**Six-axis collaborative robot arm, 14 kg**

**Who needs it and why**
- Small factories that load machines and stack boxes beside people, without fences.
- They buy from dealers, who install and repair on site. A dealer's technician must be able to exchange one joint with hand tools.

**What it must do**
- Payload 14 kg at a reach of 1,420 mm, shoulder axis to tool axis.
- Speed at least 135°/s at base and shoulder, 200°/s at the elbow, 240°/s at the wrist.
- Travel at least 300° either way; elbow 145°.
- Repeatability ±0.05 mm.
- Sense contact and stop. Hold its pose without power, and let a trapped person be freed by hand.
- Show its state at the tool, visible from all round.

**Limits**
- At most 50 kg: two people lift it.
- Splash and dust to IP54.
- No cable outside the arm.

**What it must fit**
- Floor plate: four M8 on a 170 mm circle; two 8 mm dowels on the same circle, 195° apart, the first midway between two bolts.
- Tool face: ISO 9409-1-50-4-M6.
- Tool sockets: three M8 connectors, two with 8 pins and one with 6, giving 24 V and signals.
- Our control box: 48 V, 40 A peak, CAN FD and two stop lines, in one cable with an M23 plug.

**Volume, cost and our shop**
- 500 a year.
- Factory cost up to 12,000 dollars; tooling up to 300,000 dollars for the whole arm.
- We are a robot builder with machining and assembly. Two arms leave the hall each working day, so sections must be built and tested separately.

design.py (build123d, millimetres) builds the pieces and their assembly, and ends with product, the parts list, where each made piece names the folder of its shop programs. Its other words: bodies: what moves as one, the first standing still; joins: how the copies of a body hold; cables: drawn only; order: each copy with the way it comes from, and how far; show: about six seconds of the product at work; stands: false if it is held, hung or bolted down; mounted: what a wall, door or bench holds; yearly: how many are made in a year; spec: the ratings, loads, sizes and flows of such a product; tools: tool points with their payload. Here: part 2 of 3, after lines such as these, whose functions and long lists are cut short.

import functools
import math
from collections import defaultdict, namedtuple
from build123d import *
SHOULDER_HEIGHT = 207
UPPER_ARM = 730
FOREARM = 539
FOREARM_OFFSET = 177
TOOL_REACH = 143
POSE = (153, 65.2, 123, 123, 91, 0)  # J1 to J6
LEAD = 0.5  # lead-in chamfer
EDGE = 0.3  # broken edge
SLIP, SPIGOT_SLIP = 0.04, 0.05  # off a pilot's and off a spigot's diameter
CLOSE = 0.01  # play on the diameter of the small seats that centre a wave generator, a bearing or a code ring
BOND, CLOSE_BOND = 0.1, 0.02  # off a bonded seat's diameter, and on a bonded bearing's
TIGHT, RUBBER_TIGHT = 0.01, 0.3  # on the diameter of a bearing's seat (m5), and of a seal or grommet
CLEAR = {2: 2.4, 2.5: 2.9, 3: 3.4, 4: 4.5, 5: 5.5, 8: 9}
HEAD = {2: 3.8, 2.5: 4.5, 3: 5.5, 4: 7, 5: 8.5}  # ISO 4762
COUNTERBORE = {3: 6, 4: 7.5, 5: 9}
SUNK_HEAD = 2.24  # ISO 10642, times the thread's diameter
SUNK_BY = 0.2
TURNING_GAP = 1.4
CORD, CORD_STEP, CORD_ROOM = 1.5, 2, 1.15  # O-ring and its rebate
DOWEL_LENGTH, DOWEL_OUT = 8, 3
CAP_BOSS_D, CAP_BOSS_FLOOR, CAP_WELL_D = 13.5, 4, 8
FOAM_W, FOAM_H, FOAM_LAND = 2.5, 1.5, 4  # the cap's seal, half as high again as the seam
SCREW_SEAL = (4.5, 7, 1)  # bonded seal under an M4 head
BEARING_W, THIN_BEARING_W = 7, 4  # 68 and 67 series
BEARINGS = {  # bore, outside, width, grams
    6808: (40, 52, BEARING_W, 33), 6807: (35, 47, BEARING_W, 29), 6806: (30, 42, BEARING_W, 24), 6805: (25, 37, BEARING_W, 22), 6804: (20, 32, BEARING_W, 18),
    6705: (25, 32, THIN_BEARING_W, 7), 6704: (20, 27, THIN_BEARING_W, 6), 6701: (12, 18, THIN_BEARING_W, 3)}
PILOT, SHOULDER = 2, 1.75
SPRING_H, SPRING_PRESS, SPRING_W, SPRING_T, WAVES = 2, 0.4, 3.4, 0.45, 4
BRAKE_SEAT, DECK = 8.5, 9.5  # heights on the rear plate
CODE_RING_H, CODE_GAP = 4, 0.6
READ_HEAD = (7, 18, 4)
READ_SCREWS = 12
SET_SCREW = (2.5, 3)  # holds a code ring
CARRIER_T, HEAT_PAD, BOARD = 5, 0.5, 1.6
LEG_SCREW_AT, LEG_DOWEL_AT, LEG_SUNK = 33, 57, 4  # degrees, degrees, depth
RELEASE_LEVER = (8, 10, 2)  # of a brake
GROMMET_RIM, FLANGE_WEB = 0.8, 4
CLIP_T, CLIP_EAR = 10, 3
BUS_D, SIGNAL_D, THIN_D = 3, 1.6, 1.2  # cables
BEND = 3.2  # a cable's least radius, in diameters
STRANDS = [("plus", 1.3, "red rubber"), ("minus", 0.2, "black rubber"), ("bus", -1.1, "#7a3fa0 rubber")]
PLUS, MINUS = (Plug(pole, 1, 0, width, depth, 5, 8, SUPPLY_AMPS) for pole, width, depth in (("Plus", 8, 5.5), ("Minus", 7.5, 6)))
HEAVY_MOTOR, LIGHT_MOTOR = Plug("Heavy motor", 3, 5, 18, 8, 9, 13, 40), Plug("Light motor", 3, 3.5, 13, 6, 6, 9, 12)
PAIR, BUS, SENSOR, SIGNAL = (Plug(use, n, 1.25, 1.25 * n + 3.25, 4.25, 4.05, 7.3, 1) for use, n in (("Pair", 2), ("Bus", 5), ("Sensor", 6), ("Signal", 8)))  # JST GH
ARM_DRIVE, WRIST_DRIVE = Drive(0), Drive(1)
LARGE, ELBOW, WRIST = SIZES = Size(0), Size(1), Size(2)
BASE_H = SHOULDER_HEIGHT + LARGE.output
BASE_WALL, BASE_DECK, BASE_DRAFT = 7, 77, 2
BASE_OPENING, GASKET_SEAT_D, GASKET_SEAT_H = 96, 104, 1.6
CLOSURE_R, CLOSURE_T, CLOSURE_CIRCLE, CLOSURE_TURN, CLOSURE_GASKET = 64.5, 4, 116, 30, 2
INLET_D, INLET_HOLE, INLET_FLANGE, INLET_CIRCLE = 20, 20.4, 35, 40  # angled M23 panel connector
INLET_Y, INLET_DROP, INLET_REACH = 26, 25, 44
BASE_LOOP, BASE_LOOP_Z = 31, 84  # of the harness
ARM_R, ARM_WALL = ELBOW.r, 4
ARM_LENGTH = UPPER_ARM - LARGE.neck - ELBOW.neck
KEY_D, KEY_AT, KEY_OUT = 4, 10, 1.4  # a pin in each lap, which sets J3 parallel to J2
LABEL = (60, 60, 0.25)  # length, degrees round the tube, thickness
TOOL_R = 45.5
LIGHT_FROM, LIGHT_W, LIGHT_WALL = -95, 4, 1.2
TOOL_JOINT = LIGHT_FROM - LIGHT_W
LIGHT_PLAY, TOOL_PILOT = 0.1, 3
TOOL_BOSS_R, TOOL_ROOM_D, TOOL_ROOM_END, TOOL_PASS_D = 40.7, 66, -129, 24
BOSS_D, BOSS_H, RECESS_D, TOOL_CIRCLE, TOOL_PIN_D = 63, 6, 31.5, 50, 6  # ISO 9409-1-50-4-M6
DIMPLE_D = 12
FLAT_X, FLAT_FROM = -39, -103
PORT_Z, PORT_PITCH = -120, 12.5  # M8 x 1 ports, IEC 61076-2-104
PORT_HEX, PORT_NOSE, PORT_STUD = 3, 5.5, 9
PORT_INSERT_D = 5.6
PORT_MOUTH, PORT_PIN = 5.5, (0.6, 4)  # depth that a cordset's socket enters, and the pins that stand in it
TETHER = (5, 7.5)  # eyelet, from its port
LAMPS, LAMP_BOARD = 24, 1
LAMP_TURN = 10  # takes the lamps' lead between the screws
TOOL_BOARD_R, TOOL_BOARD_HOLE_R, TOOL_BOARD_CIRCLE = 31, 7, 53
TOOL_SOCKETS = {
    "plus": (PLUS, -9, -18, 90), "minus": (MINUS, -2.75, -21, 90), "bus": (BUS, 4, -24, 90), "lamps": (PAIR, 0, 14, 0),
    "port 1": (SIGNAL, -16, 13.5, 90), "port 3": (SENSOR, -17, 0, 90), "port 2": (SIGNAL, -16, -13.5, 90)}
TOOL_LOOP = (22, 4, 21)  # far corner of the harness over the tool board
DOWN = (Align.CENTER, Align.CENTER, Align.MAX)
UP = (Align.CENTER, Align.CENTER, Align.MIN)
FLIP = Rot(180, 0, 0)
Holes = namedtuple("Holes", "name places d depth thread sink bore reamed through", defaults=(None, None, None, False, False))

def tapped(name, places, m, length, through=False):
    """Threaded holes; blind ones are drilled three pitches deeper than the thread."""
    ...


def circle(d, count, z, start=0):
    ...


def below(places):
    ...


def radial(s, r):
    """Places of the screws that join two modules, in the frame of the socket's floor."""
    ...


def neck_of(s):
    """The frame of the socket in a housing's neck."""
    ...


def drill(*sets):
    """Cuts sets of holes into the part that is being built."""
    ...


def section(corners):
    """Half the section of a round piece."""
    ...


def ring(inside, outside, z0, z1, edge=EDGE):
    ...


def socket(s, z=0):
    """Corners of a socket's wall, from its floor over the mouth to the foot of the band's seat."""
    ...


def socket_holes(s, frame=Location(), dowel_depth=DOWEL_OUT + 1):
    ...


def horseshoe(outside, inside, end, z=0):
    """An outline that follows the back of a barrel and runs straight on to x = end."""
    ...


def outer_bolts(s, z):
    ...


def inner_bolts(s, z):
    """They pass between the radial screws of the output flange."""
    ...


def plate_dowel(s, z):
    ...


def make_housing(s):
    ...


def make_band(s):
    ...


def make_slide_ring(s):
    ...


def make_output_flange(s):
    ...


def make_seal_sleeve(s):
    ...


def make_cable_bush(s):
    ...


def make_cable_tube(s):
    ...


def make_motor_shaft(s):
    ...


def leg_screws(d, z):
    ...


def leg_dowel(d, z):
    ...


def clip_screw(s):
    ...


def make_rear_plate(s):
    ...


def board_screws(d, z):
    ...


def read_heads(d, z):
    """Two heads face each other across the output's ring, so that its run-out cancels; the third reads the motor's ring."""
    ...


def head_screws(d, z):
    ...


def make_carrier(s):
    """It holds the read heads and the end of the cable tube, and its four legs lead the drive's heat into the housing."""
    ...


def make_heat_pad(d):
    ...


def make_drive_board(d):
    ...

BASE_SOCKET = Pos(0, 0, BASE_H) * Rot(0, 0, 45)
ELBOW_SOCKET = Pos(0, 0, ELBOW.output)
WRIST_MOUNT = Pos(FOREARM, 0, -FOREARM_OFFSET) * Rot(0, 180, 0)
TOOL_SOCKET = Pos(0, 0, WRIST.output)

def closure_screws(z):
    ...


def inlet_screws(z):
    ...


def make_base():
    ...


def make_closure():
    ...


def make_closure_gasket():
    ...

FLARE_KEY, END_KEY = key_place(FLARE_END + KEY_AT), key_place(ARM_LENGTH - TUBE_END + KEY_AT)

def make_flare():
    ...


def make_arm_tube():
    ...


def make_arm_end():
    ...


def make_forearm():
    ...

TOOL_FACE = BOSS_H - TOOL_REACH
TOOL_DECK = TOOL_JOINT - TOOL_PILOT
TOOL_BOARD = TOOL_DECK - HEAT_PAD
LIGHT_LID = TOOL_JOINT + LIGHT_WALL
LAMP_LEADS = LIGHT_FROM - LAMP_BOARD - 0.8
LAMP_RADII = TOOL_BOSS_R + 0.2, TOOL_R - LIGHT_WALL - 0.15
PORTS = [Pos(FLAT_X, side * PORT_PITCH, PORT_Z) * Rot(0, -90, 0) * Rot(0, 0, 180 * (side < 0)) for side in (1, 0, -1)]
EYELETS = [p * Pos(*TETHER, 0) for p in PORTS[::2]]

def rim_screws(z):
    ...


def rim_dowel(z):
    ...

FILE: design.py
def tool_board_screws(z):
    return [Rot(0, 0, angle) * Pos(TOOL_BOARD_CIRCLE / 2, 0, z) for angle in (60, 180, 300)]


def tool_body_outline():
    pilot = (TOOL_ROOM_D - SLIP) / 2
    return [(TOOL_PASS_D / 2, WRIST.output, LEAD), *socket(WRIST, WRIST.output), (TOOL_R, WRIST.output, EDGE), (TOOL_R, LIGHT_FROM), (TOOL_BOSS_R, LIGHT_FROM),
            (TOOL_BOSS_R, TOOL_JOINT, EDGE), (pilot, TOOL_JOINT), (pilot, TOOL_DECK, LEAD), (TOOL_PASS_D / 2, TOOL_DECK, LEAD)]


def tool_body_holes():
    return [tapped("rim screws", rim_screws(TOOL_JOINT), 3, 5.8),
            tapped("board screws", below(tool_board_screws(TOOL_DECK)), 2.5, 5.5),
            Holes("rim dowel", [rim_dowel(TOOL_JOINT) * FLIP], 3, DOWEL_LENGTH - DOWEL_OUT, reamed=True),
            Holes("lamp leads", [Rot(0, 0, LAMP_TURN) * Pos(0, -TOOL_BOSS_R, LAMP_LEADS) * Rot(90, 0, 0)], 2.5, TOOL_BOSS_R - TOOL_PASS_D / 2 + 0.2, through=True),
            *socket_holes(WRIST, TOOL_SOCKET)]


def make_tool_body():
    with BuildPart() as body:
        revolve(section(tool_body_outline()), Axis.Z)
        drill(*tool_body_holes())
    return body.part


def light_ring_outline():
    wall, bore, front = TOOL_R - LIGHT_WALL, TOOL_BOSS_R + BOND, TOOL_JOINT + LIGHT_PLAY
    return [(wall, LIGHT_FROM), (TOOL_R, LIGHT_FROM), (TOOL_R, front), (bore, front), (bore, LIGHT_LID), (wall, LIGHT_LID)]


def make_light_ring():
    with BuildPart() as light:
        revolve(section(light_ring_outline()), Axis.Z)
    return light.part


def lamp_board_outline():
    with BuildSketch() as hoop:
        Circle(LAMP_RADII[1])
        Circle(LAMP_RADII[0], mode=Mode.SUBTRACT)
    return hoop.sketch


def make_lamp_board():
    with BuildPart() as board:
        extrude(lamp_board_outline(), LAMP_BOARD)
    return board.part


def tool_board_outline():
    with BuildSketch() as disc:
        Circle(TOOL_BOARD_R)
        Circle(TOOL_BOARD_HOLE_R, mode=Mode.SUBTRACT)
        with Locations(*tool_board_screws(0)):
            Circle(CLEAR[2.5] / 2, mode=Mode.SUBTRACT)
    return disc.sketch


def make_tool_heat_pad():
    with BuildPart() as pad:
        extrude(tool_board_outline(), HEAT_PAD)
    return pad.part


def make_tool_board():
    with BuildPart() as board:
        extrude(tool_board_outline(), BOARD)
    return board.part


def tool_flange_outline():
    room, rebate = TOOL_ROOM_D / 2, TOOL_JOINT - CORD_ROOM  # with the O-ring's rebate
    return [(0, TOOL_ROOM_END), (room, TOOL_ROOM_END), (room, rebate, EDGE), (room + CORD_STEP, rebate), (room + CORD_STEP, TOOL_JOINT), (TOOL_R, TOOL_JOINT), (TOOL_R, TOOL_FACE, 0.8),
            (BOSS_D / 2, TOOL_FACE), (BOSS_D / 2, -TOOL_REACH, 0.8), (RECESS_D / 2, -TOOL_REACH, LEAD), (RECESS_D / 2, TOOL_FACE),
            (DIMPLE_D / 2, TOOL_FACE), (DIMPLE_D / 2, TOOL_FACE + 1), (0, TOOL_FACE + 1)]


def tool_flange_holes():
    return [Holes("rim screws", rim_screws(TOOL_FACE), CLEAR[3], TOOL_JOINT - TOOL_FACE, bore=(COUNTERBORE[3], 3), through=True),
            tapped("tool screws", below(circle(TOOL_CIRCLE, 4, -TOOL_REACH, 45)), 6, 8),
            Holes("tool pin", [Pos(-TOOL_CIRCLE / 2, 0, -TOOL_REACH) * FLIP], TOOL_PIN_D, 7, reamed=True),
            Holes("rim dowel", [rim_dowel(TOOL_JOINT)], 3 + SLIP / 2, DOWEL_OUT + 1, reamed=True),
            tapped("ports", PORTS, 8, PORT_STUD + 2.5, through=True),
            tapped("tether screws", EYELETS, 2, 4.5)]


def make_tool_flange():
    with BuildPart() as flange:
        revolve(section(tool_flange_outline()), Axis.Z)
        with Locations((FLAT_X, 0, FLAT_FROM)):
            Box(TOOL_R, 2 * TOOL_R, TOOL_R, align=(Align.MAX, Align.CENTER, Align.MAX), mode=Mode.SUBTRACT)
        drill(*tool_flange_holes())
    return flange.part


# ---------------------------------------------------------------- bought parts

def race(s, play):
    """The vee in which the crossed rollers run"""
    r, z = s.race_d / 2 + play, (s.spline_h + s.gear_h - s.brim) / 2 - s.barrel
    return [(r, z - 3), (r + 2.5, z), (r, z + 3)]


def make_flexspline(s):
    inside, wall, seat = s.cam_d / 2, 0.7, s.gear_seat
    with BuildPart() as spline:
        revolve(section([(inside, 3 - s.barrel), (inside + wall, 3 - s.barrel), (inside + wall, s.spline_h - s.barrel), (inside + 0.5, s.spline_h + 1 - s.barrel),
                         (inside + 0.5, seat - 1, 1), (s.race_d / 2 + 1, seat - 1), (s.race_d / 2 + 1, seat - s.brim), ((s.gear_d - SLIP) / 2, seat - s.brim),
                         ((s.gear_d - SLIP) / 2, seat, LEAD), (s.race_d / 2 + 1, seat), (s.race_d / 2 + 1, seat - 0.4), (inside, seat - 0.4, 1.2)]), Axis.Z)
        drill(Holes("brim", outer_bolts(s, seat), CLEAR[s.gear_m], s.brim))
    return spline.part


def make_outer_race(s):
    z0, z1, r = s.spline_h + 1 - s.barrel, s.gear_seat - s.brim, (s.gear_d - SLIP) / 2
    with BuildPart() as outer:
        revolve(section([(s.race_d / 2 + 0.05, z1), *race(s, 0.05)[::-1], (s.race_d / 2 + 0.05, z0), (r, z0, EDGE), (r, z1)]), Axis.Z)
        drill(Holes("bolts", outer_bolts(s, z1), CLEAR[s.gear_m], z1 - z0))
    return outer.part


def inner_race_holes(s):
    return Holes("bolts", below(inner_bolts(s, s.spline_h - s.barrel)), s.gear_m, 2 * s.gear_m + 2)


def make_inner_race(s):
    z0, z1, inside = s.spline_h - s.barrel, s.gear_seat - s.brim - 1, s.cam_d / 2 + 2
    with BuildPart() as inner:
        revolve(section([(inside, z0), (s.race_d / 2, z0), *race(s, 0), (s.race_d / 2, z1), (inside, z1)]), Axis.Z)
        drill(inner_race_holes(s))
    return inner.part


def make_circular_spline(s):
    with BuildPart() as spline:
        revolve(ring(s.spline_bore, s.spline_d, -s.barrel, s.spline_h - s.barrel), Axis.Z)
        drill(Holes("bolts", below(inner_bolts(s, -s.barrel)), CLEAR[s.gear_m], s.spline_h))
    return spline.part


def make_wave_generator(s):
    z0, z1, web, hub = 3 - s.barrel, s.spline_h - 1 - s.barrel, s.shaft_front - s.cam_web, s.front_d / 2 + 4
    with BuildPart() as cam:  # oval cam with its thin ball bearing
        with BuildSketch(Plane.XY.offset(z0)):
            Ellipse(s.cam_d / 2 - 0.05, s.cam_d / 2 - 0.4)
        extrude(amount=z1 - z0)
        with BuildSketch(Plane.XY.offset(z1)):
            Circle(hub)
        extrude(amount=6)
        revolve(section([(0, z0), (s.hub_seal_d / 2 + LEAD, z0), (s.hub_seal_d / 2, z0 + LEAD), (s.hub_seal_d / 2, z0 + s.hub_seal_w), (s.hub_seal_d / 2 - 0.6, z0 + s.hub_seal_w),
                         (s.hub_seal_d / 2 - 0.6, web), (s.shaft_bore / 2, web), (s.shaft_bore / 2, s.shaft_front), (s.front_d / 2, s.shaft_front),
                         (s.front_d / 2, z1 + 6), (0, z1 + 6)]), Axis.Z, mode=Mode.SUBTRACT)
        revolve(ring(0.8 * s.cam_d, 0.92 * s.cam_d, z0 - 1, z0 + 1.5), Axis.Z, mode=Mode.SUBTRACT)
        drill(Holes("bolts", below(circle(s.cam_circle, s.cam_count, web)), CLEAR[s.cam_m], s.cam_web))
    return cam.part


def make_stator(s):
    inside, outside = s.rotor_d / 2 + 0.5, s.stator_d / 2
    with BuildPart() as stator:  # twelve coils on a laminated stack
        revolve(ring(2 * inside, s.stator_d, s.stack_from, s.stack_from + s.stack), Axis.Z)
        with BuildSketch(Plane.XY.offset(s.stack_from - 4.5)):
            with Locations(*circle(inside + outside - 1, 12, 0)):
                Rectangle(outside - inside - 4, 0.48 * inside)
        extrude(amount=s.stack + 9)
    return stator.part


def make_rotor(s):
    with BuildPart() as rotor:
        revolve(ring(s.rotor_seat_d, s.rotor_d, s.stack_from, s.stack_from + s.stack), Axis.Z)
    return rotor.part


def raceway(r, width):
    return [(r, width / 3), (r - width / 10, width / 2), (r, 2 * width / 3)]


def make_inner_ring(number):
    bore, outside, width, _ = BEARINGS[number]
    land = bore / 2 + (outside - bore) / 6
    with BuildPart() as inner:
        revolve(section([(bore / 2, 0, EDGE), (land, 0), *raceway(land, width), (land, width), (bore / 2, width, EDGE)]), Axis.Z)
    return inner.part


def make_outer_ring(number):
    bore, outside, width, _ = BEARINGS[number]
    shield, land = bore / 2 + (outside - bore) / 6 + 0.05, outside / 2 - (outside - bore) / 6
    with BuildPart() as outer:  # with its balls and shields
        revolve(section([(shield, EDGE), (land, EDGE), (land, 0), (outside / 2, 0, EDGE), (outside / 2, width, EDGE), (land, width), (land, width - EDGE),
                         (shield, width - EDGE), *raceway(shield, width)[::-1]]), Axis.Z)
    return outer.part


def make_wave_spring(s):
    outside, rise = s.rear_seat_d / 2 - 0.25, (SPRING_H + SPRING_PRESS - SPRING_T) / 2
    with BuildLine():
        rims = [Spline(*((Rot(0, 0, a) * Pos(r, 0, rise * (1 + math.cos(math.radians(WAVES * a))))).position for a in range(0, 360, 15)), periodic=True)
                for r in (outside - SPRING_W, outside)]
    with BuildPart() as spring:  # higher than its room
        add(Solid.extrude(Face.make_surface_from_curves(*(rim.edge() for rim in rims)), (0, 0, SPRING_T)))
    return spring.part


def make_snap_ring(s):
    with BuildPart() as clip:
        with BuildSketch():
            Circle(s.clip_groove / 2 + s.clip_w)
            Circle(s.clip_groove / 2, mode=Mode.SUBTRACT)
            Rectangle(s.front_d, 3, align=(Align.MIN, Align.CENTER), mode=Mode.SUBTRACT)
        extrude(amount=-s.clip_t)
    return clip.part


def make_cap_seal(s):
    end = s.neck - LEAD
    with BuildPart() as tape:  # round the barrel and over the neck
        extrude(horseshoe(s.seat_r + FOAM_W, s.seat_r + 0.1, end), FOAM_H, dir=(0, 0, 1))
        with BuildSketch(Plane.YZ.offset(end)):
            Circle(s.seat_r + FOAM_H)
            Circle(s.seat_r, mode=Mode.SUBTRACT)
            split(bisect_by=Plane.XZ, keep=Keep.BOTTOM)
        extrude(amount=-FOAM_W)
    return tape.part


def make_screw_seal():
    with BuildPart() as washer:
        revolve(ring(*SCREW_SEAL[:2], 0, SCREW_SEAL[2], 0.1), Axis.Z)
    return washer.part


def make_release_label():
    length, turn, thickness = LABEL
    z0, z1 = (ARM_LENGTH - length) / 2, (ARM_LENGTH + length) / 2
    with BuildPart() as label:  # on the side of the caps, between the levers of J2 and J3
        revolve(Rot(0, 0, 180 - turn / 2) * section([(ARM_R, z0), (ARM_R + thickness, z0), (ARM_R + thickness, z1), (ARM_R, z1)]), Axis.Z, turn)
    return label.part


def make_lip_seal(shaft, bore, width):
    lip, case = shaft / 2 - 0.2, (bore + RUBBER_TIGHT) / 2
    with BuildPart() as seal:  # DIN 3760 A, open toward +z
        revolve(section([(lip + 0.8, 0), (case, 0, LEAD), (case, width, LEAD), (case - 1.2, width), (case - 1.2, 1.5), (lip + 1.8, 1.5),
                         (lip + 1.8, width - 0.8), (lip + 0.6, width - 0.8), (lip, width - 1.6)]), Axis.Z)
    return seal.part


def brake_screws(s):
    return circle(s.brake_circle, 3, BRAKE_SEAT + s.brake_length - 5.5)


def make_brake_body(s):
    top, inside, outside, disc = BRAKE_SEAT + s.brake_h, s.rear_d / 2 + 3.5, s.brake_d / 2, s.brake_circle / 2 - 3.5
    with BuildPart() as body:  # coil body, armature and fixed plate
        revolve(section([(inside, BRAKE_SEAT), (outside, BRAKE_SEAT, LEAD), (outside, top, EDGE), (inside, top), (inside, top - 2), (disc, top - 2), (disc, top - 4.7), (inside, top - 4.7)]), Axis.Z)
        revolve(ring(s.brake_d - 1.4, s.brake_d + 2, top - 8, top - 7, 0.1), Axis.Z, mode=Mode.SUBTRACT)
        with Locations((1 - outside, 0, top - 7)):  # pressed down, the lever draws the armature off the disc
            Box(*RELEASE_LEVER, align=(Align.MAX, Align.CENTER, Align.MIN))
        drill(Holes("bolts", circle(s.brake_circle, 3, top), CLEAR[3], s.brake_h, bore=(COUNTERBORE[3], s.brake_h - s.brake_length + 5.5)))
    return body.part


def make_brake_disc(s):
    top = BRAKE_SEAT + s.brake_h
    with BuildPart() as disc:  # friction ring on its hub
        with BuildSketch(Plane.XY.offset(BRAKE_SEAT + 1)):
            Circle(s.rear_d / 2 + 2.5)
        extrude(amount=s.brake_h - 2)
        with BuildSketch(Plane.XY.offset(top - 4.6)):
            Circle(s.brake_circle / 2 - 4)
        extrude(amount=2.5)
        with BuildSketch(Plane.XY.offset(BRAKE_SEAT)):
            Circle(s.brake_seat_d / 2)
            Rectangle(s.flats + SLIP, s.rear_d, mode=Mode.INTERSECT)
        extrude(amount=s.brake_h, mode=Mode.SUBTRACT)
    return disc.part


def set_screws(s):
    """Places of the set screws in the motor's and in the output's code ring; their tips bear on shaft and tube."""
    seats = (s.ring_d - CLOSE, s.shaft_rear - CODE_RING_H / 2), (s.tube_seat_d + TIGHT, s.ring_top + CODE_RING_H / 2)
    return [Pos(0, d / 2 + SET_SCREW[1], z) * Rot(-90, 0, 0) for d, z in seats]


def make_motor_ring(s):
    d, foot, screw = s.drive, s.shaft_rear - CODE_RING_H, set_screws(s)[0]
    with BuildPart() as code:
        revolve(section([(s.ring_d / 2, foot, EDGE), (d.motor_ring_r, foot), (d.motor_ring_r, s.ring_top), (d.output_ring_r + 1.5, s.ring_top),
                         (d.output_ring_r + 1.5, s.shaft_rear), (s.ring_d / 2, s.shaft_rear)]), Axis.Z)
        drill(Holes("thread", [screw], SET_SCREW[0], SET_SCREW[1] + 1), Holes("way in", [screw * FLIP], SET_SCREW[0] + 0.2, d.motor_ring_r))
    return code.part


def make_output_ring(s):
    bore, track, foot, hub_top = (s.tube_seat_d + TIGHT + CLOSE) / 2, s.drive.output_ring_r, s.ring_top - CODE_RING_H, s.ring_top + CODE_RING_H
    hub = (s.tube_seat_d + TIGHT) / 2 + SET_SCREW[1]
    with BuildPart() as code:  # a lip on its hub is the shoulder of the tube's bearing
        revolve(section([(bore, foot, 0.15), (track, foot), (track, s.ring_top), (hub, s.ring_top), (hub, hub_top), (bore + 0.9, hub_top), (bore + 0.9, s.ceiling), (bore, s.ceiling)]), Axis.Z)
        drill(Holes("thread", [set_screws(s)[1] * Pos(0, 0, 1)], SET_SCREW[0], SET_SCREW[1] + 2))
    return code.part


def make_read_head():
    with BuildPart() as head:
        Box(*READ_HEAD, align=DOWN)
        drill(Holes("screws", below([Pos(0, side * READ_SCREWS / 2, -READ_HEAD[2]) for side in (1, -1)]), CLEAR[2], READ_HEAD[2], bore=(4.4, 2.5)))
    return head.part


def plug_outline(p):
    with BuildSketch() as nose:
        Rectangle(p.width - 2, p.depth - 2)
        Rectangle(1, p.depth / 2 - 0.5, align=(Align.CENTER, Align.MIN))  # key
    return nose.sketch


def make_socket(p):
    with BuildPart() as header:
        Box(p.width, p.depth, p.socket, align=UP)
        extrude(Pos(0, 0, 1) * plug_outline(p), p.socket, mode=Mode.SUBTRACT)
    return header.part


def make_plug(p):
    with BuildPart() as plug:
        extrude(Pos(0, 0, 1) * plug_outline(p), p.socket - 1)
        with Locations((0, 0, p.socket)):
            Box(p.width - 2, p.depth - 0.6, p.mated - p.socket, align=UP)
    return plug.part


def strand_d(kind, power_d):
    return BUS_D if kind == "bus" else power_d


def make_grommet(s):
    """Grips the three leads where they leave the cable tube, so that no plug is pulled or turned"""
    plug, rim, length = s.drive.hole_r + RUBBER_TIGHT / 2, s.drive.hole_r + GROMMET_RIM, HEAT_PAD + BOARD
    with BuildPart() as grommet:
        revolve(section([(0, -length), (plug, -length, LEAD), (plug, 0), (rim, 0), (rim, GROMMET_RIM, EDGE), (0, GROMMET_RIM)]), Axis.Z)
        drill(*(Holes(kind, [Pos(0, place * s.tube_lead_d, GROMMET_RIM)], strand_d(kind, s.tube_lead_d), length + GROMMET_RIM) for kind, place, _ in STRANDS))
    return grommet.part


def make_cable_clip(d):
    """Grips the three leads on their way to the neck. Its z is its screw's axis, and it stands on the rear plate's flat"""
    height, reach = DECK - 1, WRIST.drop - WRIST.plate_flat
    with BuildPart() as clip:
        with Locations((0, d.clip_y / 2, 0)):
            Box(height, 8 - d.clip_y, CLIP_EAR, align=UP)
        with Locations((0, d.clip_y, 0)):
            Box(height, 4.5 * d.power_d, CLIP_T, align=UP)
        drill(Holes("screw", [Pos(0, 0, CLIP_EAR)], CLEAR[3], CLIP_EAR),
              *(Holes(kind, [Pos(height / 2, d.clip_y + place * d.power_d, reach) * Rot(0, 90, 0)], strand_d(kind, d.power_d), height) for kind, place, _ in STRANDS))
    return clip.part


def make_inlet():
    mouth = Pos(0, INLET_REACH, -INLET_DROP) * Rot(-90, 0, 0)
    with BuildPart() as inlet:  # angled M23 x 1 panel connector; it faces the window in the foot
        with BuildSketch():
            RectangleRounded(INLET_FLANGE, INLET_FLANGE, 3)
        extrude(amount=-3)
        Cylinder(13, INLET_DROP + 13, align=DOWN)
        Cylinder(INLET_D / 2, CLOSURE_T, align=UP)
        with Locations(mouth):
            Cylinder(23 / 2, INLET_REACH, align=DOWN)
        drill(Holes("screws", inlet_screws(0), CLEAR[3], 3), Holes("mouth", [mouth], 19, 14), Holes("leads", [Pos(0, 0, CLOSURE_T)], 17, 2 * CLOSURE_T))
    return inlet.part


def make_port_shell():
    with BuildPart() as shell:  # M8 x 1, IEC 61076-2-104
        with BuildSketch():
            RegularPolygon(5, 6, major_radius=False)
        extrude(amount=PORT_HEX)
        Cylinder(4, PORT_HEX + PORT_NOSE, align=UP)
        Cylinder(4, PORT_STUD - 1, align=DOWN)
        Cylinder(PORT_INSERT_D / 2, 4 * PORT_STUD, mode=Mode.SUBTRACT)
    return shell.part


def make_port_insert(pins):
    floor = PORT_HEX + PORT_NOSE - PORT_MOUTH
    with BuildPart() as insert:  # goes into its shell from inside, with its lead and plug on it
        revolve(section([(0, -PORT_STUD), (3.3, -PORT_STUD), (3.3, 1 - PORT_STUD), (PORT_INSERT_D / 2, 1 - PORT_STUD),
                         (PORT_INSERT_D / 2, floor, EDGE), (0, floor)]), Axis.Z)
        with Locations(Pos(0, 0, floor), *circle(3.6, pins - 1, floor)):
            Cylinder(PORT_PIN[0] / 2, PORT_PIN[1], align=UP)
    return insert.part


def make_port_cap():
    loop, centre = 9.5, 14
    with BuildPart() as cap:
        revolve(section([(4, PORT_HEX), (5, PORT_HEX), (5, 11, 0.8), (2.5, 11), (2.5, 13.5), (3.5, 13.5), (3.5, 15.5, LEAD), (0, 15.5), (0, PORT_HEX + PORT_NOSE + 0.5), (4, PORT_HEX + PORT_NOSE + 0.5)]), Axis.Z)
        with BuildSketch(Plane.YZ):  # tether
            with BuildLine():
                Line((2, 12.3), (4, 12.3))
                rise = TangentArc((4, 12.3), (8, 15.5), tangent=(1, 0))
                bow = TangentArc((8, 15.5), (centre + loop, loop), tangent=rise % 1)
                TangentArc((centre + loop, loop), (centre, 0.6), tangent=bow % 1)
            trace(line_width=1)
        extrude(amount=2, both=True)
        with BuildSketch():  # eyelet
            Polygon((-2, centre + 1), (-2, centre - 3), (TETHER[0] - 2, TETHER[1]), (TETHER[0] + 2, TETHER[1]), (2, centre + 1), align=None)
            with Locations(TETHER):
                Circle(2.3)
                Circle(CLEAR[2] / 2, mode=Mode.SUBTRACT)
        extrude(amount=1)
    return cap.part


def make_port_plug():
    with BuildPart() as plug:
        with BuildSketch(Plane.XY.offset(PORT_HEX)):
            RegularPolygon(5, 12)
        extrude(amount=PORT_NOSE + 2)
        drill(Holes("thread", [Pos(0, 0, PORT_HEX) * FLIP], 8, PORT_NOSE + 0.5))
    return plug.part

def make_screw(m, length):
    with BuildPart() as screw:  # ISO 4762
        revolve(section([(0, -length), (m / 2, -length, 0.12 * m), (m / 2, 0), (HEAD[m] / 2, 0), (HEAD[m] / 2, m, 0.1 * m), (0, m)]), Axis.Z)
        with BuildSketch(Plane.XY.offset(m)):
            RegularPolygon(0.4 * m, 6, major_radius=False)
        extrude(amount=-0.55 * m, mode=Mode.SUBTRACT)
    return screw.part


def make_sunk_screw(m, length):
    head = SUNK_HEAD * m / 2
    with BuildPart() as screw:  # ISO 10642
        revolve(section([(0, -length), (m / 2, -length, 0.1 * m), (m / 2, m / 2 - head), (head, 0), (0, 0)]), Axis.Z)
        with BuildSketch():
            RegularPolygon(0.32 * m, 6, major_radius=False)
        extrude(amount=-0.44 * m, mode=Mode.SUBTRACT)
    return screw.part


def make_set_screw(m, length):
    with BuildPart() as screw:  # ISO 4026
        revolve(section([(0, -length), (m / 2, -length, EDGE), (m / 2, 0), (0, 0)]), Axis.Z)
        with BuildSketch():
            RegularPolygon(0.26 * m, 6, major_radius=False)
        extrude(amount=-0.4 * length, mode=Mode.SUBTRACT)
    return screw.part


def make_dowel(d):
    with BuildPart() as dowel:  # ISO 2338
        revolve(section([(0, 0), (d / 2, 0, 0.1 * d), (d / 2, DOWEL_LENGTH, 0.1 * d), (0, DOWEL_LENGTH)]), Axis.Z)
    return dowel.part


def make_o_ring(bore):
    with BuildPart() as seal:
        Torus((bore + CORD) / 2, CORD / 2)
    return seal.part


# ---------------------------------------------------------------- where everything goes, and in which order

def output_of(s, socket_frame):
    """The frame of an output flange that sits in that socket."""
    return socket_frame * Pos(0, 0, -s.output)


SIDEWAYS = Pos(0, 0, WRIST.output - WRIST.neck) * Rot(0, -90, 0)  # from one wrist housing to the next
J1 = Pos(0, 0, SHOULDER_HEIGHT) * Rot(0, 0, POSE[0])
J2 = output_of(LARGE, J1 * neck_of(LARGE)) * Rot(0, 0, 180 + POSE[1])
J3 = J2 * Pos(UPPER_ARM, 0, 0) * Rot(0, 0, 180)
FOREARM_AT = J3 * Rot(0, 0, 180 - POSE[2])
J4 = FOREARM_AT * WRIST_MOUNT
J5 = J4 * Rot(0, 0, POSE[3]) * SIDEWAYS
J6 = J5 * Rot(0, 0, POSE[4]) * SIDEWAYS
TOOL_AT = J6 * Rot(0, 0, POSE[5])
TOOL_BOARD_AT = TOOL_AT * Pos(0, 0, TOOL_BOARD) * FLIP

Module = namedtuple("Module", "name size at link output output_link")
MODULES = [
    Module("J1", LARGE, J1, "shoulder", output_of(LARGE, BASE_SOCKET), "base"),
    Module("J2", LARGE, J2, "upper arm", output_of(LARGE, J1 * neck_of(LARGE)), "shoulder"),
    Module("J3", ELBOW, J3, "upper arm", FOREARM_AT, "forearm"),
    Module("J4", WRIST, J4, "forearm", output_of(WRIST, J5 * neck_of(WRIST)), "wrist 1"),
    Module("J5", WRIST, J5, "wrist 1", output_of(WRIST, J6 * neck_of(WRIST)), "wrist 2"),
    Module("J6", WRIST, J6, "wrist 2", TOOL_AT, "tool")]

PLACES, JOINS, PARTS = defaultdict(list), [], defaultdict(dict)
BODIES = defaultdict(list, base=[])


def point(frame, *xyz):
    return [round(v, 4) for v in (frame * Pos(*xyz)).position]


def heading(frame, *xyz):
    return [round(v, 6) for v in ((frame * Pos(*xyz)).position - frame.position).normalized()]


def add_copy(name, body, at, *joins):
    """Books one copy of a piece, with its joins (other copy, kind), and gives its name."""
    PLACES[name].append(at)
    copy = f"{name}-{len(PLACES[name])}"
    BODIES[body].append(copy)
    JOINS.extend([copy, other, kind] for other, kind in joins)
    return copy


def put(copies, frame, side, travel):
    """A step of assembly, along the frame's z."""
    return {"put": [copies] if isinstance(copies, str) else copies, "from": heading(frame, 0, 0, side), "travel": travel}


def screws(m, length, body, frame, places, sunk=False):
    """Steps that drive screws in; those that are parallel go in one step."""
    # All screws are class 10.9 or better and carry a patch that locks and seals the thread; it isn't listed as a join
    name, steps = f"{'Countersunk' if sunk else 'Cap'} screw M{m}x{length}", []
    for p in places:
        step = put(add_copy(name, body, frame * p), frame * p, 1, length + 5)
        if steps and math.dist(steps[-1]["from"], step["from"]) < 1e-4:
            steps[-1]["put"] += step["put"]
        else:
            steps.append(step)
    return steps


def aside(name, steps, frame, side, travel):
    return [{"group": name, "steps": steps}, put(f"@{name}", frame, side, travel)]


def dowel(d, body, frame, holder):
    """Presses a dowel into a face; the frame lies on that face, with its z pointing out."""
    return put(add_copy(f"Dowel {d}x{DOWEL_LENGTH}", body, frame * Pos(0, 0, DOWEL_OUT - DOWEL_LENGTH), (holder, "press")), frame, 1, 10)


def dress_spigot(s, body, frame, spigot_piece):
    """Dowel and O-ring of a spigot; the frame is that of the socket's floor."""
    return [dowel(s.dowel_d, body, frame * Pos(s.dowel_r, 0, 0) * FLIP, spigot_piece),
            put(add_copy(f"{s.name} O-ring", body, frame * Pos(0, 0, CORD_ROOM / 2)), frame, -1, 6)]


def link_screws(s, body, frame):
    return screws(s.link_m, s.link_length, body, frame, radial(s, s.seat_r - SUNK_BY), sunk=True)


def board_with_sockets(name, body, frame, sockets):
    """Steps that solder the sockets on a board, and steps that plug the leads in."""
    board, headers, plugs = add_copy(name, body, frame), [], []
    for plug, x, y, turn in sockets.values():
        at = frame * Pos(x, y, BOARD) * Rot(0, 0, turn)
        headers.append(add_copy(f"{plug.name} socket", body, at, (board, "solder")))
        plugs.append(add_copy(f"{plug.name} plug", body, at, (headers[-1], "press")))  # a latch holds it
    return [put(board, frame, 1, 5), put(headers, frame, 1, 12)], [put(plugs, frame, 1, 12)]


def build_module(m):
    """Books the pieces of a joint module, and gives the steps that build it."""
    s, d, at, out, rotor = m.size, m.size.drive, m.at, m.output, f"{m.name} rotor"
    parts, floor = PARTS[m.name], m.output * Pos(0, 0, m.size.output)

    def piece(name, body=m.link, frame=at, *joins):
        parts[name] = add_copy(f"{s.name} {name}", body, frame, *joins)
        return parts[name]

    def bearing(number, z, body, journal, *seat):
        return [add_copy(f"Bearing {number} inner ring", body, at * Pos(0, 0, z), (journal, "press")), add_copy(f"Bearing {number} outer ring", m.link, at * Pos(0, 0, z), *seat)]

    housing, shaft = piece("housing"), piece("motor shaft", rotor)
    flange, cam = piece("output flange", m.output_link, out), piece("wave generator", rotor)
    steps = [put(housing, at, 1, 5),
             put(piece("stator", m.link, at, (housing, "glue")), at, 1, 120),
             put(piece("shaft seal", m.link, at * Pos(0, 0, s.gear_seat + 1 + s.shaft_seal_w) * FLIP, (housing, "press")), at, -1, 60)]
    # The motor turns the gear before the gear's screws are tightened and the front bearing's compound sets, so that cam and gear centre each other.
    steps += aside(f"{m.name} shaft", [
        put(shaft, at, 1, 5), put(piece("rotor", rotor, at, (shaft, "glue")), at, 1, 90),
        put(bearing(s.front_bearing, s.front_bearing_at, rotor, shaft, (housing, "glue")), at, -1, 50),
        put(piece("snap ring", rotor, at * Pos(0, 0, s.front_bearing_at)), at, -1, 40),  # takes the cam's thrust
        put(bearing(s.rear_bearing, -PILOT, rotor, shaft), at, 1, 50)], at, 1, 160)
    steps += [dowel(3, m.link, at * plate_dowel(s, 0), housing),
              put(piece("wave spring", m.link, at * Pos(0, 0, BEARING_W - PILOT - SPRING_PRESS / 2)), at, 1, 45), put(piece("rear plate"), at, 1, 90)]
    steps += screws(s.plate_m, s.plate_length, m.link, at, circle(s.plate_circle, 4, s.plate_t - s.plate_m - 0.5, 45))
    steps += [put(add_copy(f"{d.name} cable clip", m.link, at * clip_screw(s)), at * clip_screw(s), 1, 5), *screws(3, 8, m.link, at, [clip_screw(s) * Pos(0, 0, CLIP_EAR)])]

    steps += [put([piece("flexspline"), piece("outer race"), piece("inner race", m.output_link, out), piece("circular spline", m.output_link, out), cam], at, -1, 60)]
    steps += screws(s.gear_m, s.gear_length, m.link, at, below(outer_bolts(s, s.spline_h + 1 - s.barrel)))
    steps += screws(s.cam_m, s.cam_length, rotor, at, below(circle(s.cam_circle, s.cam_count, s.shaft_front - s.cam_web)))
    steps += [put(piece("hub seal", rotor, at * Pos(0, 0, 3 + s.hub_seal_w - s.barrel) * FLIP, (cam, "press")), at, -1, 15),
              put(piece("output seal", m.link, at * Pos(0, 0, 0.8 - s.barrel), (housing, "press")), at, -1, 15)]
    sleeve, tube = (piece(name, m.output_link, out, (flange, "press")) for name in ("seal sleeve", "cable tube"))
    bush = piece("cable bush", m.output_link, out, (flange, "snap"))
    # The flange goes on the circular spline with a film of face sealant, which isn't drawn
    steps += aside(f"{m.name} output", [put(flange, at, 1, 5), put(sleeve, at, 1, 15), put(tube, at, 1, 25), put(bush, at, -1, 10)], at, -1, 180)
    steps += screws(s.gear_m, s.gear_length, m.output_link, out, below(inner_bolts(s, s.output + s.gear_sunk)))
    steps += dress_spigot(s, m.output_link, floor, flange)

    steps += [dowel(3, m.link, at * leg_dowel(d, DECK), parts["rear plate"]),
              put([piece("brake body"), piece("brake disc", rotor)], at, 1, 70), *screws(3, s.brake_length, m.link, at, brake_screws(s))]
    for name, body, frame, screw in zip(("motor code ring", "output code ring"), (rotor, m.output_link), (at, out), set_screws(s)):
        steps += [put(piece(name, body, frame), at, 1, 40), put(add_copy("Set screw M{}x{}".format(*SET_SCREW), body, frame * screw), frame * screw, 1, 20)]
    steps.append(put(bearing(s.tube_bearing, s.ceiling, m.output_link, tube), at, 1, 15))
    heads = [add_copy(name, m.link, at * p) for name, p in zip(("Output read head", "Output read head", "Motor read head"), read_heads(d, s.ceiling))]
    steps += aside(f"{m.name} carrier", [put(piece("drive carrier"), at, 1, 5), put(heads, at, -1, 45), *screws(2, 5, m.link, at, below(head_screws(d, s.ceiling - 1.5)))], at, 1, 50)
    steps += screws(3, s.leg_screw, m.link, at, leg_screws(d, s.ceiling + CARRIER_T - LEG_SUNK))
    soldering, plugs = board_with_sockets(f"{d.name} drive board", m.link, at * Pos(0, 0, s.board), d.sockets)
    steps += [put(add_copy(f"{d.name} heat pad", m.link, at * Pos(0, 0, s.ceiling + CARRIER_T)), at, 1, 30), *aside(f"{m.name} board", soldering, at, 1, 30)]
    # The split grommet goes round the harness when that has been threaded, with the joint at its marks.
    parts["wiring"] = [put(piece("board grommet", m.link, at * Pos(0, 0, s.board + BOARD), (soldering[0]["put"][0], "press")), at, 1, 20), *plugs]
    return steps + screws(3, 8, m.link, at, board_screws(d, s.board + BOARD))


def slide_ring(m):
    return put(add_copy(f"{m.size.name} slide ring", m.output_link, m.output * Pos(0, 0, -m.size.barrel - TURNING_GAP)), m.at, -1, 20)


def close_module(m):
    """Grommet, plugs, seal, cap and strip."""
    s, at, housing = m.size, m.at, PARTS[m.name]["housing"]
    well = Pos(s.cap_screw_x, 0, s.lug_top + CAP_BOSS_FLOOR)
    return [*PARTS[m.name]["wiring"], put(add_copy(f"{s.name} cap seal", m.link, at, (housing, "glue")), at, 1, 100), put(add_copy(f"{s.name} cap", m.link, at), at, 1, 110),
            put(add_copy("Screw seal", m.link, at * well), at, 1, 25), *screws(4, 12, m.link, at, [well * Pos(0, 0, SCREW_SEAL[2])]),
            *screws(3, 8, m.link, at, [Pos(SUNK_BY - s.r, 0, s.back_screw) * Rot(0, -90, 0)], sunk=True),
            put(add_copy(f"{s.name} strip", m.link, at, (housing, "glue")), at * Rot(0, -90, 0), 1, 100)]


def build_robot():
    """Books every piece, from the base out, and gives the order of assembly."""
    home, arm, elbow, wrist = Location(), J2 * neck_of(LARGE), J3 * neck_of(ELBOW), J4 * neck_of(WRIST)
    deck = Pos(0, 0, BASE_DECK - CLOSURE_T)
    order = [put(add_copy("Base", "base", home), home, 1, 5), put(add_copy("Closure gasket", "base", Pos(0, 0, BASE_DECK + (GASKET_SEAT_H - CLOSURE_GASKET) / 2)), home, -1, 90)]
    inlet = deck * Pos(0, INLET_Y, 0)
    order += aside("closure", [put(add_copy("Closure", "base", deck), home, 1, 5), put(add_copy("Inlet connector", "base", inlet), home, -1, 15),
                               *screws(3, 6, "base", inlet, below(inlet_screws(-3)))], home, -1, 90)
    order += screws(4, 10, "base", deck, below(closure_screws(0)))
    bands = []

    def join(name, steps, s, body, frame, side):
        """Brings a module or link on, spigot into socket, and screws the two together."""
        bands.append(add_copy(f"{s.name} band", body, frame))
        return aside(name, steps, frame, side, 40) + link_screws(s, body, frame)

    for m in MODULES[:2]:
        order += join(m.name, [*build_module(m), slide_ring(m)], LARGE, m.output_link, m.output * Pos(0, 0, LARGE.output), 1)
    tube = add_copy("Arm tube", "upper arm", arm)
    label = add_copy("Release label", "upper arm", arm, (tube, "glue"))
    flare, end = add_copy("Arm flare", "upper arm", arm, (tube, "glue")), add_copy("Arm end", "upper arm", elbow, (tube, "glue"))
    keyed = []
    for name, lap, frame, side in (("flare", flare, arm * FLARE_KEY, -1), ("arm end", end, elbow * END_KEY, 1)):
        keyed += aside(name, [put(lap, arm, side, 5), dowel(KEY_D, "upper arm", frame * Pos(0, 0, KEY_OUT - DOWEL_OUT), lap)], arm, side, 45)
    order += join("upper arm", [put(tube, arm, 1, 5), put(label, arm * Rot(0, -90, 0), 1, 20), *keyed, *dress_spigot(LARGE, "upper arm", arm, flare), *dress_spigot(ELBOW, "upper arm", elbow, end)], LARGE, "upper arm", arm, 1)
    order += join("J3", [*build_module(MODULES[2]), slide_ring(MODULES[2])], ELBOW, "upper arm", elbow, -1)
    forearm = add_copy("Forearm", "forearm", FOREARM_AT)
    order += join("forearm", [put(forearm, FOREARM_AT, 1, 5), *dress_spigot(WRIST, "forearm", wrist, forearm)], ELBOW, "forearm", FOREARM_AT * ELBOW_SOCKET, -1)
    for m in MODULES[3:]:
        order += join(m.name, [*build_module(m), slide_ring(m)], WRIST, m.link, m.at * neck_of(WRIST), -1)

    at = TOOL_AT
    body = add_copy("Tool body", "tool", at)
    soldering, plugs = board_with_sockets("Tool board", "tool", TOOL_BOARD_AT, TOOL_SOCKETS)
    # The lamp board sits on insulating tape. Its lead is threaded bare end first and soldered; clear silicone bonds and seals the light ring over it.
    order += join("tool body", [put(body, at, 1, 5), put(add_copy("Lamp board", "tool", at * Rot(0, 0, LAMP_TURN) * Pos(0, 0, LIGHT_FROM) * FLIP, (body, "glue")), at, -1, 15),
                                put(add_copy("Light ring", "tool", at, (body, "glue")), at, -1, 15), put(add_copy("Tool heat pad", "tool", at * Pos(0, 0, TOOL_DECK) * FLIP), at, -1, 15),
                                *aside("tool board", soldering, at, -1, 15), *screws(2.5, 6, "tool", at, below(tool_board_screws(TOOL_BOARD - BOARD)))], WRIST, "tool", at * TOOL_SOCKET, -1)
    order += [*plugs, dowel(3, "tool", at * rim_dowel(TOOL_JOINT) * FLIP, body), put(add_copy("Tool O-ring", "tool", at * Pos(0, 0, TOOL_JOINT - CORD_ROOM / 2)), at, -1, 30)]
    ports = [put(add_copy("Tool flange", "tool", at), at, 1, 5)]
    for p, pins in zip(PORTS, (8, 6, 8)):
        shell = add_copy("Port shell", "tool", at * p)
        way_in = [[20 * v for v in heading(at * p, 0, 0, -1)], [30 * v for v in heading(at, 0, 0, 1)]]
        ports += [put(shell, at * p, 1, 15), {"put": [add_copy(f"Tool port {pins} pins", "tool", at * p, (shell, "press"))], "path": way_in}]
    order += aside("tool flange", ports, at, -1, 30)
    order += screws(3, 40, "tool", at, rim_screws(TOOL_FACE + 3))
    order += [put(add_copy("Port plug", "tool", at * PORTS[1]), at * PORTS[1], 1, 12), *(put(add_copy("Port cap", "tool", at * p), at * p, 1, 12) for p in PORTS[::2])]
    order += screws(2, 5, "tool", at, [p * Pos(0, 0, 1) for p in EYELETS])
    for m in MODULES:
        order += close_module(m)
    # Each band waits on the barrel beside its seat, and is slid over the screws last; the harness is threaded at every join
    return order + [{"put": [band], "in_place": "opened"} for band in bands]


ORDER = build_robot()


# ---------------------------------------------------------------- harness

def bent(body, frame, d, corners):
    """Points and headings of a cable along corners, rounded to its least radius."""
    corners = [Vector(c) for c in corners]
    ways = [(b - a).normalized() for a, b in zip(corners, corners[1:])]
    marks = [(corners[0], ways[0])]
    for corner, before, after in zip(corners[1:], ways, ways[1:]):
        half, radius = math.radians(before.get_angle(after)) / 2, BEND * d
        bend = [(corner - before * radius * math.tan(half), before), (corner + after * radius * math.tan(half), after)]
        if half > 0.6:
            bend.insert(1, (corner + (after - before).normalized() * radius * (1 / math.cos(half) - 1), (before + after).normalized()))
        if half > 0.001:
            marks += bend[(bend[0][0] - marks[-1][0]).dot(before) < 0.5:]
    marks += [(corners[-1], ways[-1])][(corners[-1] - marks[-1][0]).dot(ways[-1]) < 0.5:]
    return [[body, point(frame, *p), heading(frame, *way)] for p, way in marks]


def back(run):
    return [[body, p, [-v for v in way]] for body, p, way in run[::-1]]


def pin(socket_at, board_top, share=0):
    """Where a lead leaves its plug; share counts pitches from the plug's middle."""
    plug, x, y, turn = socket_at
    return x + share * plug.pitch * (turn == 0), y + share * plug.pitch * (turn == 90), board_top + plug.mated


def arch(start, x, y, d):
    """Corners that take a lead up from its plug, across, and down again at x, y."""
    return [start, (*start[:2], start[2] + BEND * d), (x, y, start[2] + BEND * d)]


def tube_run(m, strand, d, onward):
    """From a drive board through its grommet and loosely down the cable tube, winding round to where the onward run begins."""
    s, (kind, place, _) = m.size, strand
    y = place * s.tube_lead_d
    run = bent(m.link, m.at, d, [*arch(pin(s.drive.sockets[f"tube {kind}"], s.board + BOARD), 0, y, d), (0, y, s.ceiling)])
    mouth = (m.at.inverse() * Pos(*onward[0][1])).position
    twist = math.degrees(math.atan2(-mouth.X * y, mouth.Y * y))
    for share in (0.25, 0.5, 0.75):
        there = m.at * Rot(0, 0, share * twist)
        run.append([m.link, point(there, 0, y, s.ceiling + share * (mouth.Z - s.ceiling)), heading(there, -y * math.radians(twist), 0, mouth.Z - s.ceiling)])
    return run + onward


def neck_run(m, strand, d, turning):
    """From a drive board over its rim, through the clip and out through the neck. Behind a neck that turns, the lead hangs in a free loop."""
    s, (kind, place, _) = m.size, strand
    offset = place * s.drive.power_d
    x0, y0, z0 = start = pin(s.drive.sockets[f"neck {kind}"], s.board + BOARD)
    y, z, radius = s.drive.clip_y + offset, s.board - 9, BEND * d
    run = math.dist((x0, y0), (s.drop, y)) - radius
    slope = math.atan2(z0 - z, run) + math.asin(radius / math.hypot(z0 - z, run))  # of the lead after its bend over the plug
    corners = [start, (x0, y0, z0 + radius * math.tan(math.pi / 4 + slope / 2)), (s.drop, y, z)]
    if not turning:
        return bent(m.link, m.at, d, [*corners, (s.drop, y, -4 * d), (s.neck, y, -4 * d)])
    low, aslant = offset - s.loop_depth, -offset / math.sqrt(2)  # the loop comes up to the neck's axis at 45 degrees
    return bent(m.link, m.at, d, [*corners, (s.drop, y, low), (s.drop, -y, low), (s.drop, -y, y + 2 * aslant), (s.drop, aslant, aslant), (s.neck + FLANGE_WEB + 3, aslant, aslant)])


def base_run(strand, d):
    """From the inlet in a free, flat loop to J1's cable tube."""
    offset = strand[1] * ARM_DRIVE.power_d
    y, far = INLET_Y - offset, offset - BASE_LOOP
    loop = [(*spot, BASE_LOOP_Z) for spot in ((0, y), (far, y), (far, far), (-offset, far), (-offset, 0))]
    return bent("base", Location(), d, [(0, y, BASE_DECK - 2 * CLOSURE_T), *loop, (-offset, 0, BASE_H + FLANGE_WEB + 3)])


def tool_run(strand, d):
    """From the tool board in a free, flat loop to J6's cable tube."""
    kind, place, _ = strand
    offset, (x, y, z) = place * WRIST_DRIVE.power_d, TOOL_LOOP
    x0, y0, _ = start = pin(TOOL_SOCKETS[kind], BOARD)
    loop = [(*spot, z) for spot in ((x0, y0), (x - offset, y0), (x - offset, y - offset), (0, -offset))]
    return bent("tool", TOOL_BOARD_AT, d, [start, *loop, (0, -offset, TOOL_BOARD - WRIST.output - FLANGE_WEB - 3)])


def harness():
    """Each lead is gripped once in a joint's board and once beyond the joint. Between the two it lies loose, and a loop gives what a full turn takes up."""
    cables, (j1, j2, j3, j4, j5, j6) = [], MODULES
    for strand in STRANDS:
        kind, place, finish = strand
        heavy, light = (strand_d(kind, d.power_d) for d in (ARM_DRIVE, WRIST_DRIVE))
        y = place * WRIST_DRIVE.power_d
        arm = [["upper arm", point(J2, UPPER_ARM / 2, 0, place * 2 * ARM_DRIVE.power_d), heading(J2, 1, 0, 0)]]
        elbow = bent("forearm", FOREARM_AT, 10, [(0, y, ELBOW.output + FLANGE_WEB), (0, y, -FOREARM_OFFSET), (FOREARM - 3 * WRIST.neck, y, -FOREARM_OFFSET)])
        runs = [(heavy, tube_run(j1, strand, heavy, back(base_run(strand, heavy)))),
                (heavy, tube_run(j2, strand, heavy, back(neck_run(j1, strand, heavy, True)))),
                (heavy, neck_run(j2, strand, heavy, False) + arm + back(neck_run(j3, strand, heavy, False))),
                (light, tube_run(j3, strand, light, elbow + back(neck_run(j4, strand, light, False)))),
                (light, tube_run(j4, strand, light, back(neck_run(j5, strand, light, True)))),
                (light, tube_run(j5, strand, light, back(neck_run(j6, strand, light, True)))),
                (light, tube_run(j6, strand, light, back(tool_run(strand, light))))]
        cables += [{"d": d, "finish": finish, "through": run} for d, run in runs]
    return cables


def module_leads(m):
    """Three phases and the thermistor's pair, the brake's pair and the encoders' cables, each from its plug."""
    s, d, leads = m.size, m.size.drive, []
    top, under, coils = s.board + BOARD, s.ceiling - READ_HEAD[2] / 2, s.stack_from + s.stack + 4.5
    over = d.sockets["motor"][2] + 2 * BEND * d.phase_d + 1
    wires = [(d.phase_d, f"{colour} rubber", pin(d.sockets["motor"], top, share), share) for share, colour in ((-1, "brown"), (0, "black"), (1, "grey"))]
    for size, finish, start, share in [*wires, (THIN_D, "white rubber", pin(d.sockets["thermistor"], top), 2)]:
        x, y = share * (d.phase_d + 0.05), max(s.lead_r, (s.brake_d + d.phase_d) / 2 + 0.3)
        down = [(x, over, s.ceiling), (x, y, BRAKE_SEAT + s.brake_h / 2), (x, y, BRAKE_SEAT - 1)]
        leads.append((size, finish, [*arch(start, x, over, size), *down, (x, s.lead_r, coils)]))

    rim, head_end, track = -d.notch_y - 4.5, READ_HEAD[1] / 2, d.output_track
    output, brake, motor = (arch(start, start[0], rim, SIGNAL_D) for start in (pin(d.sockets[name], top) for name in ("output encoders", "brake", "motor encoder")))
    past = -d.motor_track - READ_HEAD[0] / 2
    leads += [(SIGNAL_D, "grey rubber", [*output, (output[0][0], rim, under), (-head_end - 2, past + 1, under), (-track, -head_end - 4, under), (-track, -head_end, under)]),
              (SIGNAL_D, "grey rubber", [(side * track, y, under) for side, y in ((-1, head_end), (-1, track + 2), (1, track + 2), (1, head_end))]),
              (SIGNAL_D, "grey rubber", [*motor, (motor[0][0], rim, under), (head_end - 3, past, under)]),
              (SIGNAL_D, "blue rubber", [*brake, (0, rim, BRAKE_SEAT + 8), (0, -s.brake_d / 2, BRAKE_SEAT + 8)])]
    return [{"d": size, "finish": finish, "through": bent(m.link, m.at, size, corners)} for size, finish, corners in leads]


def tool_leads():
    """Each port's lead lies in a loop, so that it can be plugged in with the tool flange lifted."""
    level, leads = TOOL_BOARD - PORT_Z, []
    for name, side in (("port 1", 1), ("port 3", 0), ("port 2", -1)):
        start, high = pin(TOOL_SOCKETS[name], BOARD), level if side else TOOL_BOARD - TOOL_ROOM_END - 2
        loop = [(x, side * y, high) for x, y in ((12, 13.5), (12, 28), (-9, 28))] if side else [(x, y, high) for x, y in ((12, -8), (12, 9), (-8, 9))]
        leads.append((2, [start, (*start[:2], high), *loop, *((FLAT_X + PORT_STUD + x, side * PORT_PITCH, level) for x in (7, 0))]))
    down, out = (point(Rot(0, 0, -LAMP_TURN), 0, r, TOOL_BOARD - LAMP_LEADS) for r in (TOOL_BOARD_HOLE_R - 1.5, sum(LAMP_RADII) / 2))
    leads.append((THIN_D, [*arch(pin(TOOL_SOCKETS["lamps"], BOARD), *down[:2], THIN_D), down, out]))
    return [{"d": d, "finish": "grey rubber", "through": bent("tool", TOOL_BOARD_AT, d, corners)} for d, corners in leads]


def copies(name, piece):
    return [at * piece for at in PLACES[name]]


if __name__ == "__main__":
    assembly = Compound(children=[
        *copies("Base", make_base()),  # Base
        *copies("Closure gasket", make_closure_gasket()),  # Closure gasket
        *copies("Closure", make_closure()),  # Closure
        *copies("Inlet connector", make_inlet()),  # Inlet connector
        *copies("Large housing", make_housing(LARGE)),  # Large housing
        *copies("Large motor shaft", make_motor_shaft(LARGE)),  # Large motor shaft
        *copies("Large output flange", make_output_flange(LARGE)),  # Large output flange
        *copies("Large wave generator", make_wave_generator(LARGE)),  # Large wave generator
        *copies("Large stator", make_stator(LARGE)),  # Large stator
        *copies("Large shaft seal", make_lip_seal(*LARGE.seals["shaft"])),  # Large shaft seal
        *copies("Large rotor", make_rotor(LARGE)),  # Large rotor
        *copies("Bearing 6808 inner ring", make_inner_ring(6808)),  # Bearing 6808 inner ring
        *copies("Bearing 6808 outer ring", make_outer_ring(6808)),  # Bearing 6808 outer ring
        *copies("Large snap ring", make_snap_ring(LARGE)),  # Large snap ring
        *copies("Bearing 6807 inner ring", make_inner_ring(6807)),  # Bearing 6807 inner ring
        *copies("Bearing 6807 outer ring", make_outer_ring(6807)),  # Bearing 6807 outer ring
        *copies("Large wave spring", make_wave_spring(LARGE)),  # Large wave spring
        *copies("Large rear plate", make_rear_plate(LARGE)),  # Large rear plate
        *copies("Large flexspline", make_flexspline(LARGE)),  # Large flexspline
        *copies("Large outer race", make_outer_race(LARGE)),  # Large outer race
        *copies("Large inner race", make_inner_race(LARGE)),  # Large inner race
        *copies("Large circular spline", make_circular_spline(LARGE)),  # Large circular spline
        *copies("Large hub seal", make_lip_seal(*LARGE.seals["hub"])),  # Large hub seal
        *copies("Large output seal", make_lip_seal(*LARGE.seals["output"])),  # Large output seal
        *copies("Large cable tube", make_cable_tube(LARGE)),  # Large cable tube
        *copies("Large seal sleeve", make_seal_sleeve(LARGE)),  # Large seal sleeve
        *copies("Large cable bush", make_cable_bush(LARGE)),  # Large cable bush
        *copies("Large O-ring", make_o_ring(LARGE.o_ring_d)),  # Large O-ring
        *copies("Large brake body", make_brake_body(LARGE)),  # Large brake body
        *copies("Large brake disc", make_brake_disc(LARGE)),  # Large brake disc
        *copies("Large motor code ring", make_motor_ring(LARGE)),  # Large motor code ring
        *copies("Large output code ring", make_output_ring(LARGE)),  # Large output code ring
        *copies("Bearing 6705 inner ring", make_inner_ring(6705)),  # Bearing 6705 inner ring
        *copies("Bearing 6705 outer ring", make_outer_ring(6705)),  # Bearing 6705 outer ring
        *copies("Large drive carrier", make_carrier(LARGE)),  # Large drive carrier
        *copies("Arm cable clip", make_cable_clip(ARM_DRIVE)),  # Arm cable clip
        *copies("Output read head", make_read_head()),  # Output read head
        *copies("Motor read head", make_read_head()),  # Motor read head
        *copies("Arm drive board", make_drive_board(ARM_DRIVE)),  # Arm drive board
        *copies("Plus socket", make_socket(PLUS)),  # Plus socket
        *copies("Plus plug", make_plug(PLUS)),  # Plus plug
        *copies("Minus socket", make_socket(MINUS)),  # Minus socket
        *copies("Minus plug", make_plug(MINUS)),  # Minus plug
        *copies("Bus socket", make_socket(BUS)),  # Bus socket
        *copies("Bus plug", make_plug(BUS)),  # Bus plug
        *copies("Heavy motor socket", make_socket(HEAVY_MOTOR)),  # Heavy motor socket
        *copies("Heavy motor plug", make_plug(HEAVY_MOTOR)),  # Heavy motor plug
        *copies("Sensor socket", make_socket(SENSOR)),  # Sensor socket
        *copies("Sensor plug", make_plug(SENSOR)),  # Sensor plug
        *copies("Pair socket", make_socket(PAIR)),  # Pair socket
        *copies("Pair plug", make_plug(PAIR)),  # Pair plug
        *copies("Arm heat pad", make_heat_pad(ARM_DRIVE)),  # Arm heat pad
        *copies("Large board grommet", make_grommet(LARGE)),  # Large board grommet
        *copies("Large slide ring", make_slide_ring(LARGE)),  # Large slide ring
        *copies("Large band", make_band(LARGE)),  # Large band
        *copies("Arm tube", make_arm_tube()),  # Arm tube
        *copies("Arm flare", make_flare()),  # Arm flare
        *copies("Arm end", make_arm_end()),  # Arm end
        *copies("Release label", make_release_label()),  # Release label
        *copies("Elbow O-ring", make_o_ring(ELBOW.o_ring_d)),  # Elbow O-ring
        *copies("Elbow housing", make_housing(ELBOW)),  # Elbow housing
        *copies("Elbow motor shaft", make_motor_shaft(ELBOW)),  # Elbow motor shaft
        *copies("Elbow output flange", make_output_flange(ELBOW)),  # Elbow output flange
        *copies("Elbow wave generator", make_wave_generator(ELBOW)),  # Elbow wave generator
        *copies("Elbow stator", make_stator(ELBOW)),  # Elbow stator
        *copies("Elbow shaft seal", make_lip_seal(*ELBOW.seals["shaft"])),  # Elbow shaft seal
        *copies("Elbow rotor", make_rotor(ELBOW)),  # Elbow rotor
        *copies("Elbow snap ring", make_snap_ring(ELBOW)),  # Elbow snap ring
        *copies("Bearing 6806 inner ring", make_inner_ring(6806)),  # Bearing 6806 inner ring
        *copies("Bearing 6806 outer ring", make_outer_ring(6806)),  # Bearing 6806 outer ring
        *copies("Elbow wave spring", make_wave_spring(ELBOW)),  # Elbow wave spring
        *copies("Elbow rear plate", make_rear_plate(ELBOW)),  # Elbow rear plate
        *copies("Elbow flexspline", make_flexspline(ELBOW)),  # Elbow flexspline
        *copies("Elbow outer race", make_outer_race(ELBOW)),  # Elbow outer race
        *copies("Elbow inner race", make_inner_race(ELBOW)),  # Elbow inner race
        *copies("Elbow circular spline", make_circular_spline(ELBOW)),  # Elbow circular spline
        *copies("Elbow hub seal", make_lip_seal(*ELBOW.seals["hub"])),  # Elbow hub seal
        *copies("Elbow output seal", make_lip_seal(*ELBOW.seals["output"])),  # Elbow output seal
        *copies("Elbow cable tube", make_cable_tube(ELBOW)),  # Elbow cable tube
        *copies("Elbow seal sleeve", make_seal_sleeve(ELBOW)),  # Elbow seal sleeve
        *copies("Elbow cable bush", make_cable_bush(ELBOW)),  # Elbow cable bush
        *copies("Elbow brake body", make_brake_body(ELBOW)),  # Elbow brake body
        *copies("Elbow brake disc", make_brake_disc(ELBOW)),  # Elbow brake disc
        *copies("Elbow motor code ring", make_motor_ring(ELBOW)),  # Elbow motor code ring
        *copies("Elbow output code ring", make_output_ring(ELBOW)),  # Elbow output code ring
        *copies("Bearing 6704 inner ring", make_inner_ring(6704)),  # Bearing 6704 inner ring
        *copies("Bearing 6704 outer ring", make_outer_ring(6704)),  # Bearing 6704 outer ring
        *copies("Elbow drive carrier", make_carrier(ELBOW)),  # Elbow drive carrier
        *copies("Elbow board grommet", make_grommet(ELBOW)),  # Elbow board grommet
        *copies("Elbow slide ring", make_slide_ring(ELBOW)),  # Elbow slide ring
        *copies("Elbow band", make_band(ELBOW)),  # Elbow band
        *copies("Forearm", make_forearm()),  # Forearm
        *copies("Wrist O-ring", make_o_ring(WRIST.o_ring_d)),  # Wrist O-ring
        *copies("Wrist housing", make_housing(WRIST)),  # Wrist housing
        *copies("Wrist motor shaft", make_motor_shaft(WRIST)),  # Wrist motor shaft
        *copies("Wrist output flange", make_output_flange(WRIST)),  # Wrist output flange
        *copies("Wrist wave generator", make_wave_generator(WRIST)),  # Wrist wave generator
        *copies("Wrist stator", make_stator(WRIST)),  # Wrist stator
        *copies("Wrist shaft seal", make_lip_seal(*WRIST.seals["shaft"])),  # Wrist shaft seal
        *copies("Wrist rotor", make_rotor(WRIST)),  # Wrist rotor
        *copies("Bearing 6805 inner ring", make_inner_ring(6805)),  # Bearing 6805 inner ring
        *copies("Bearing 6805 outer ring", make_outer_ring(6805)),  # Bearing 6805 outer ring
        *copies("Wrist snap ring", make_snap_ring(WRIST)),  # Wrist snap ring
        *copies("Bearing 6804 inner ring", make_inner_ring(6804)),  # Bearing 6804 inner ring
        *copies("Bearing 6804 outer ring", make_outer_ring(6804)),  # Bearing 6804 outer ring
        *copies("Wrist wave spring", make_wave_spring(WRIST)),  # Wrist wave spring
        *copies("Wrist rear plate", make_rear_plate(WRIST)),  # Wrist rear plate
        *copies("Wrist flexspline", make_flexspline(WRIST)),  # Wrist flexspline
        *copies("Wrist outer race", make_outer_race(WRIST)),  # Wrist outer race
        *copies("Wrist inner race", make_inner_race(WRIST)),  # Wrist inner race
        *copies("Wrist circular spline", make_circular_spline(WRIST)),  # Wrist circular spline
        *copies("Wrist hub seal", make_lip_seal(*WRIST.seals["hub"])),  # Wrist hub seal
        *copies("Wrist output seal", make_lip_seal(*WRIST.seals["output"])),  # Wrist output seal
        *copies("Wrist cable tube", make_cable_tube(WRIST)),  # Wrist cable tube
        *copies("Wrist seal sleeve", make_seal_sleeve(WRIST)),  # Wrist seal sleeve
        *copies("Wrist cable bush", make_cable_bush(WRIST)),  # Wrist cable bush
        *copies("Wrist brake body", make_brake_body(WRIST)),  # Wrist brake body
        *copies("Wrist brake disc", make_brake_disc(WRIST)),  # Wrist brake disc
        *copies("Wrist motor code ring", make_motor_ring(WRIST)),  # Wrist motor code ring
        *copies("Wrist output code ring", make_output_ring(WRIST)),  # Wrist output code ring
        *copies("Bearing 6701 inner ring", make_inner_ring(6701)),  # Bearing 6701 inner ring
        *copies("Bearing 6701 outer ring", make_outer_ring(6701)),  # Bearing 6701 outer ring
        *copies("Wrist drive carrier", make_carrier(WRIST)),  # Wrist drive carrier
        *copies("Wrist cable clip", make_cable_clip(WRIST_DRIVE)),  # Wrist cable clip
        *copies("Wrist drive board", make_drive_board(WRIST_DRIVE)),  # Wrist drive board
        *copies("Light motor socket", make_socket(LIGHT_MOTOR)),  # Light motor socket
        *copies("Light motor plug", make_plug(LIGHT_MOTOR)),  # Light motor plug
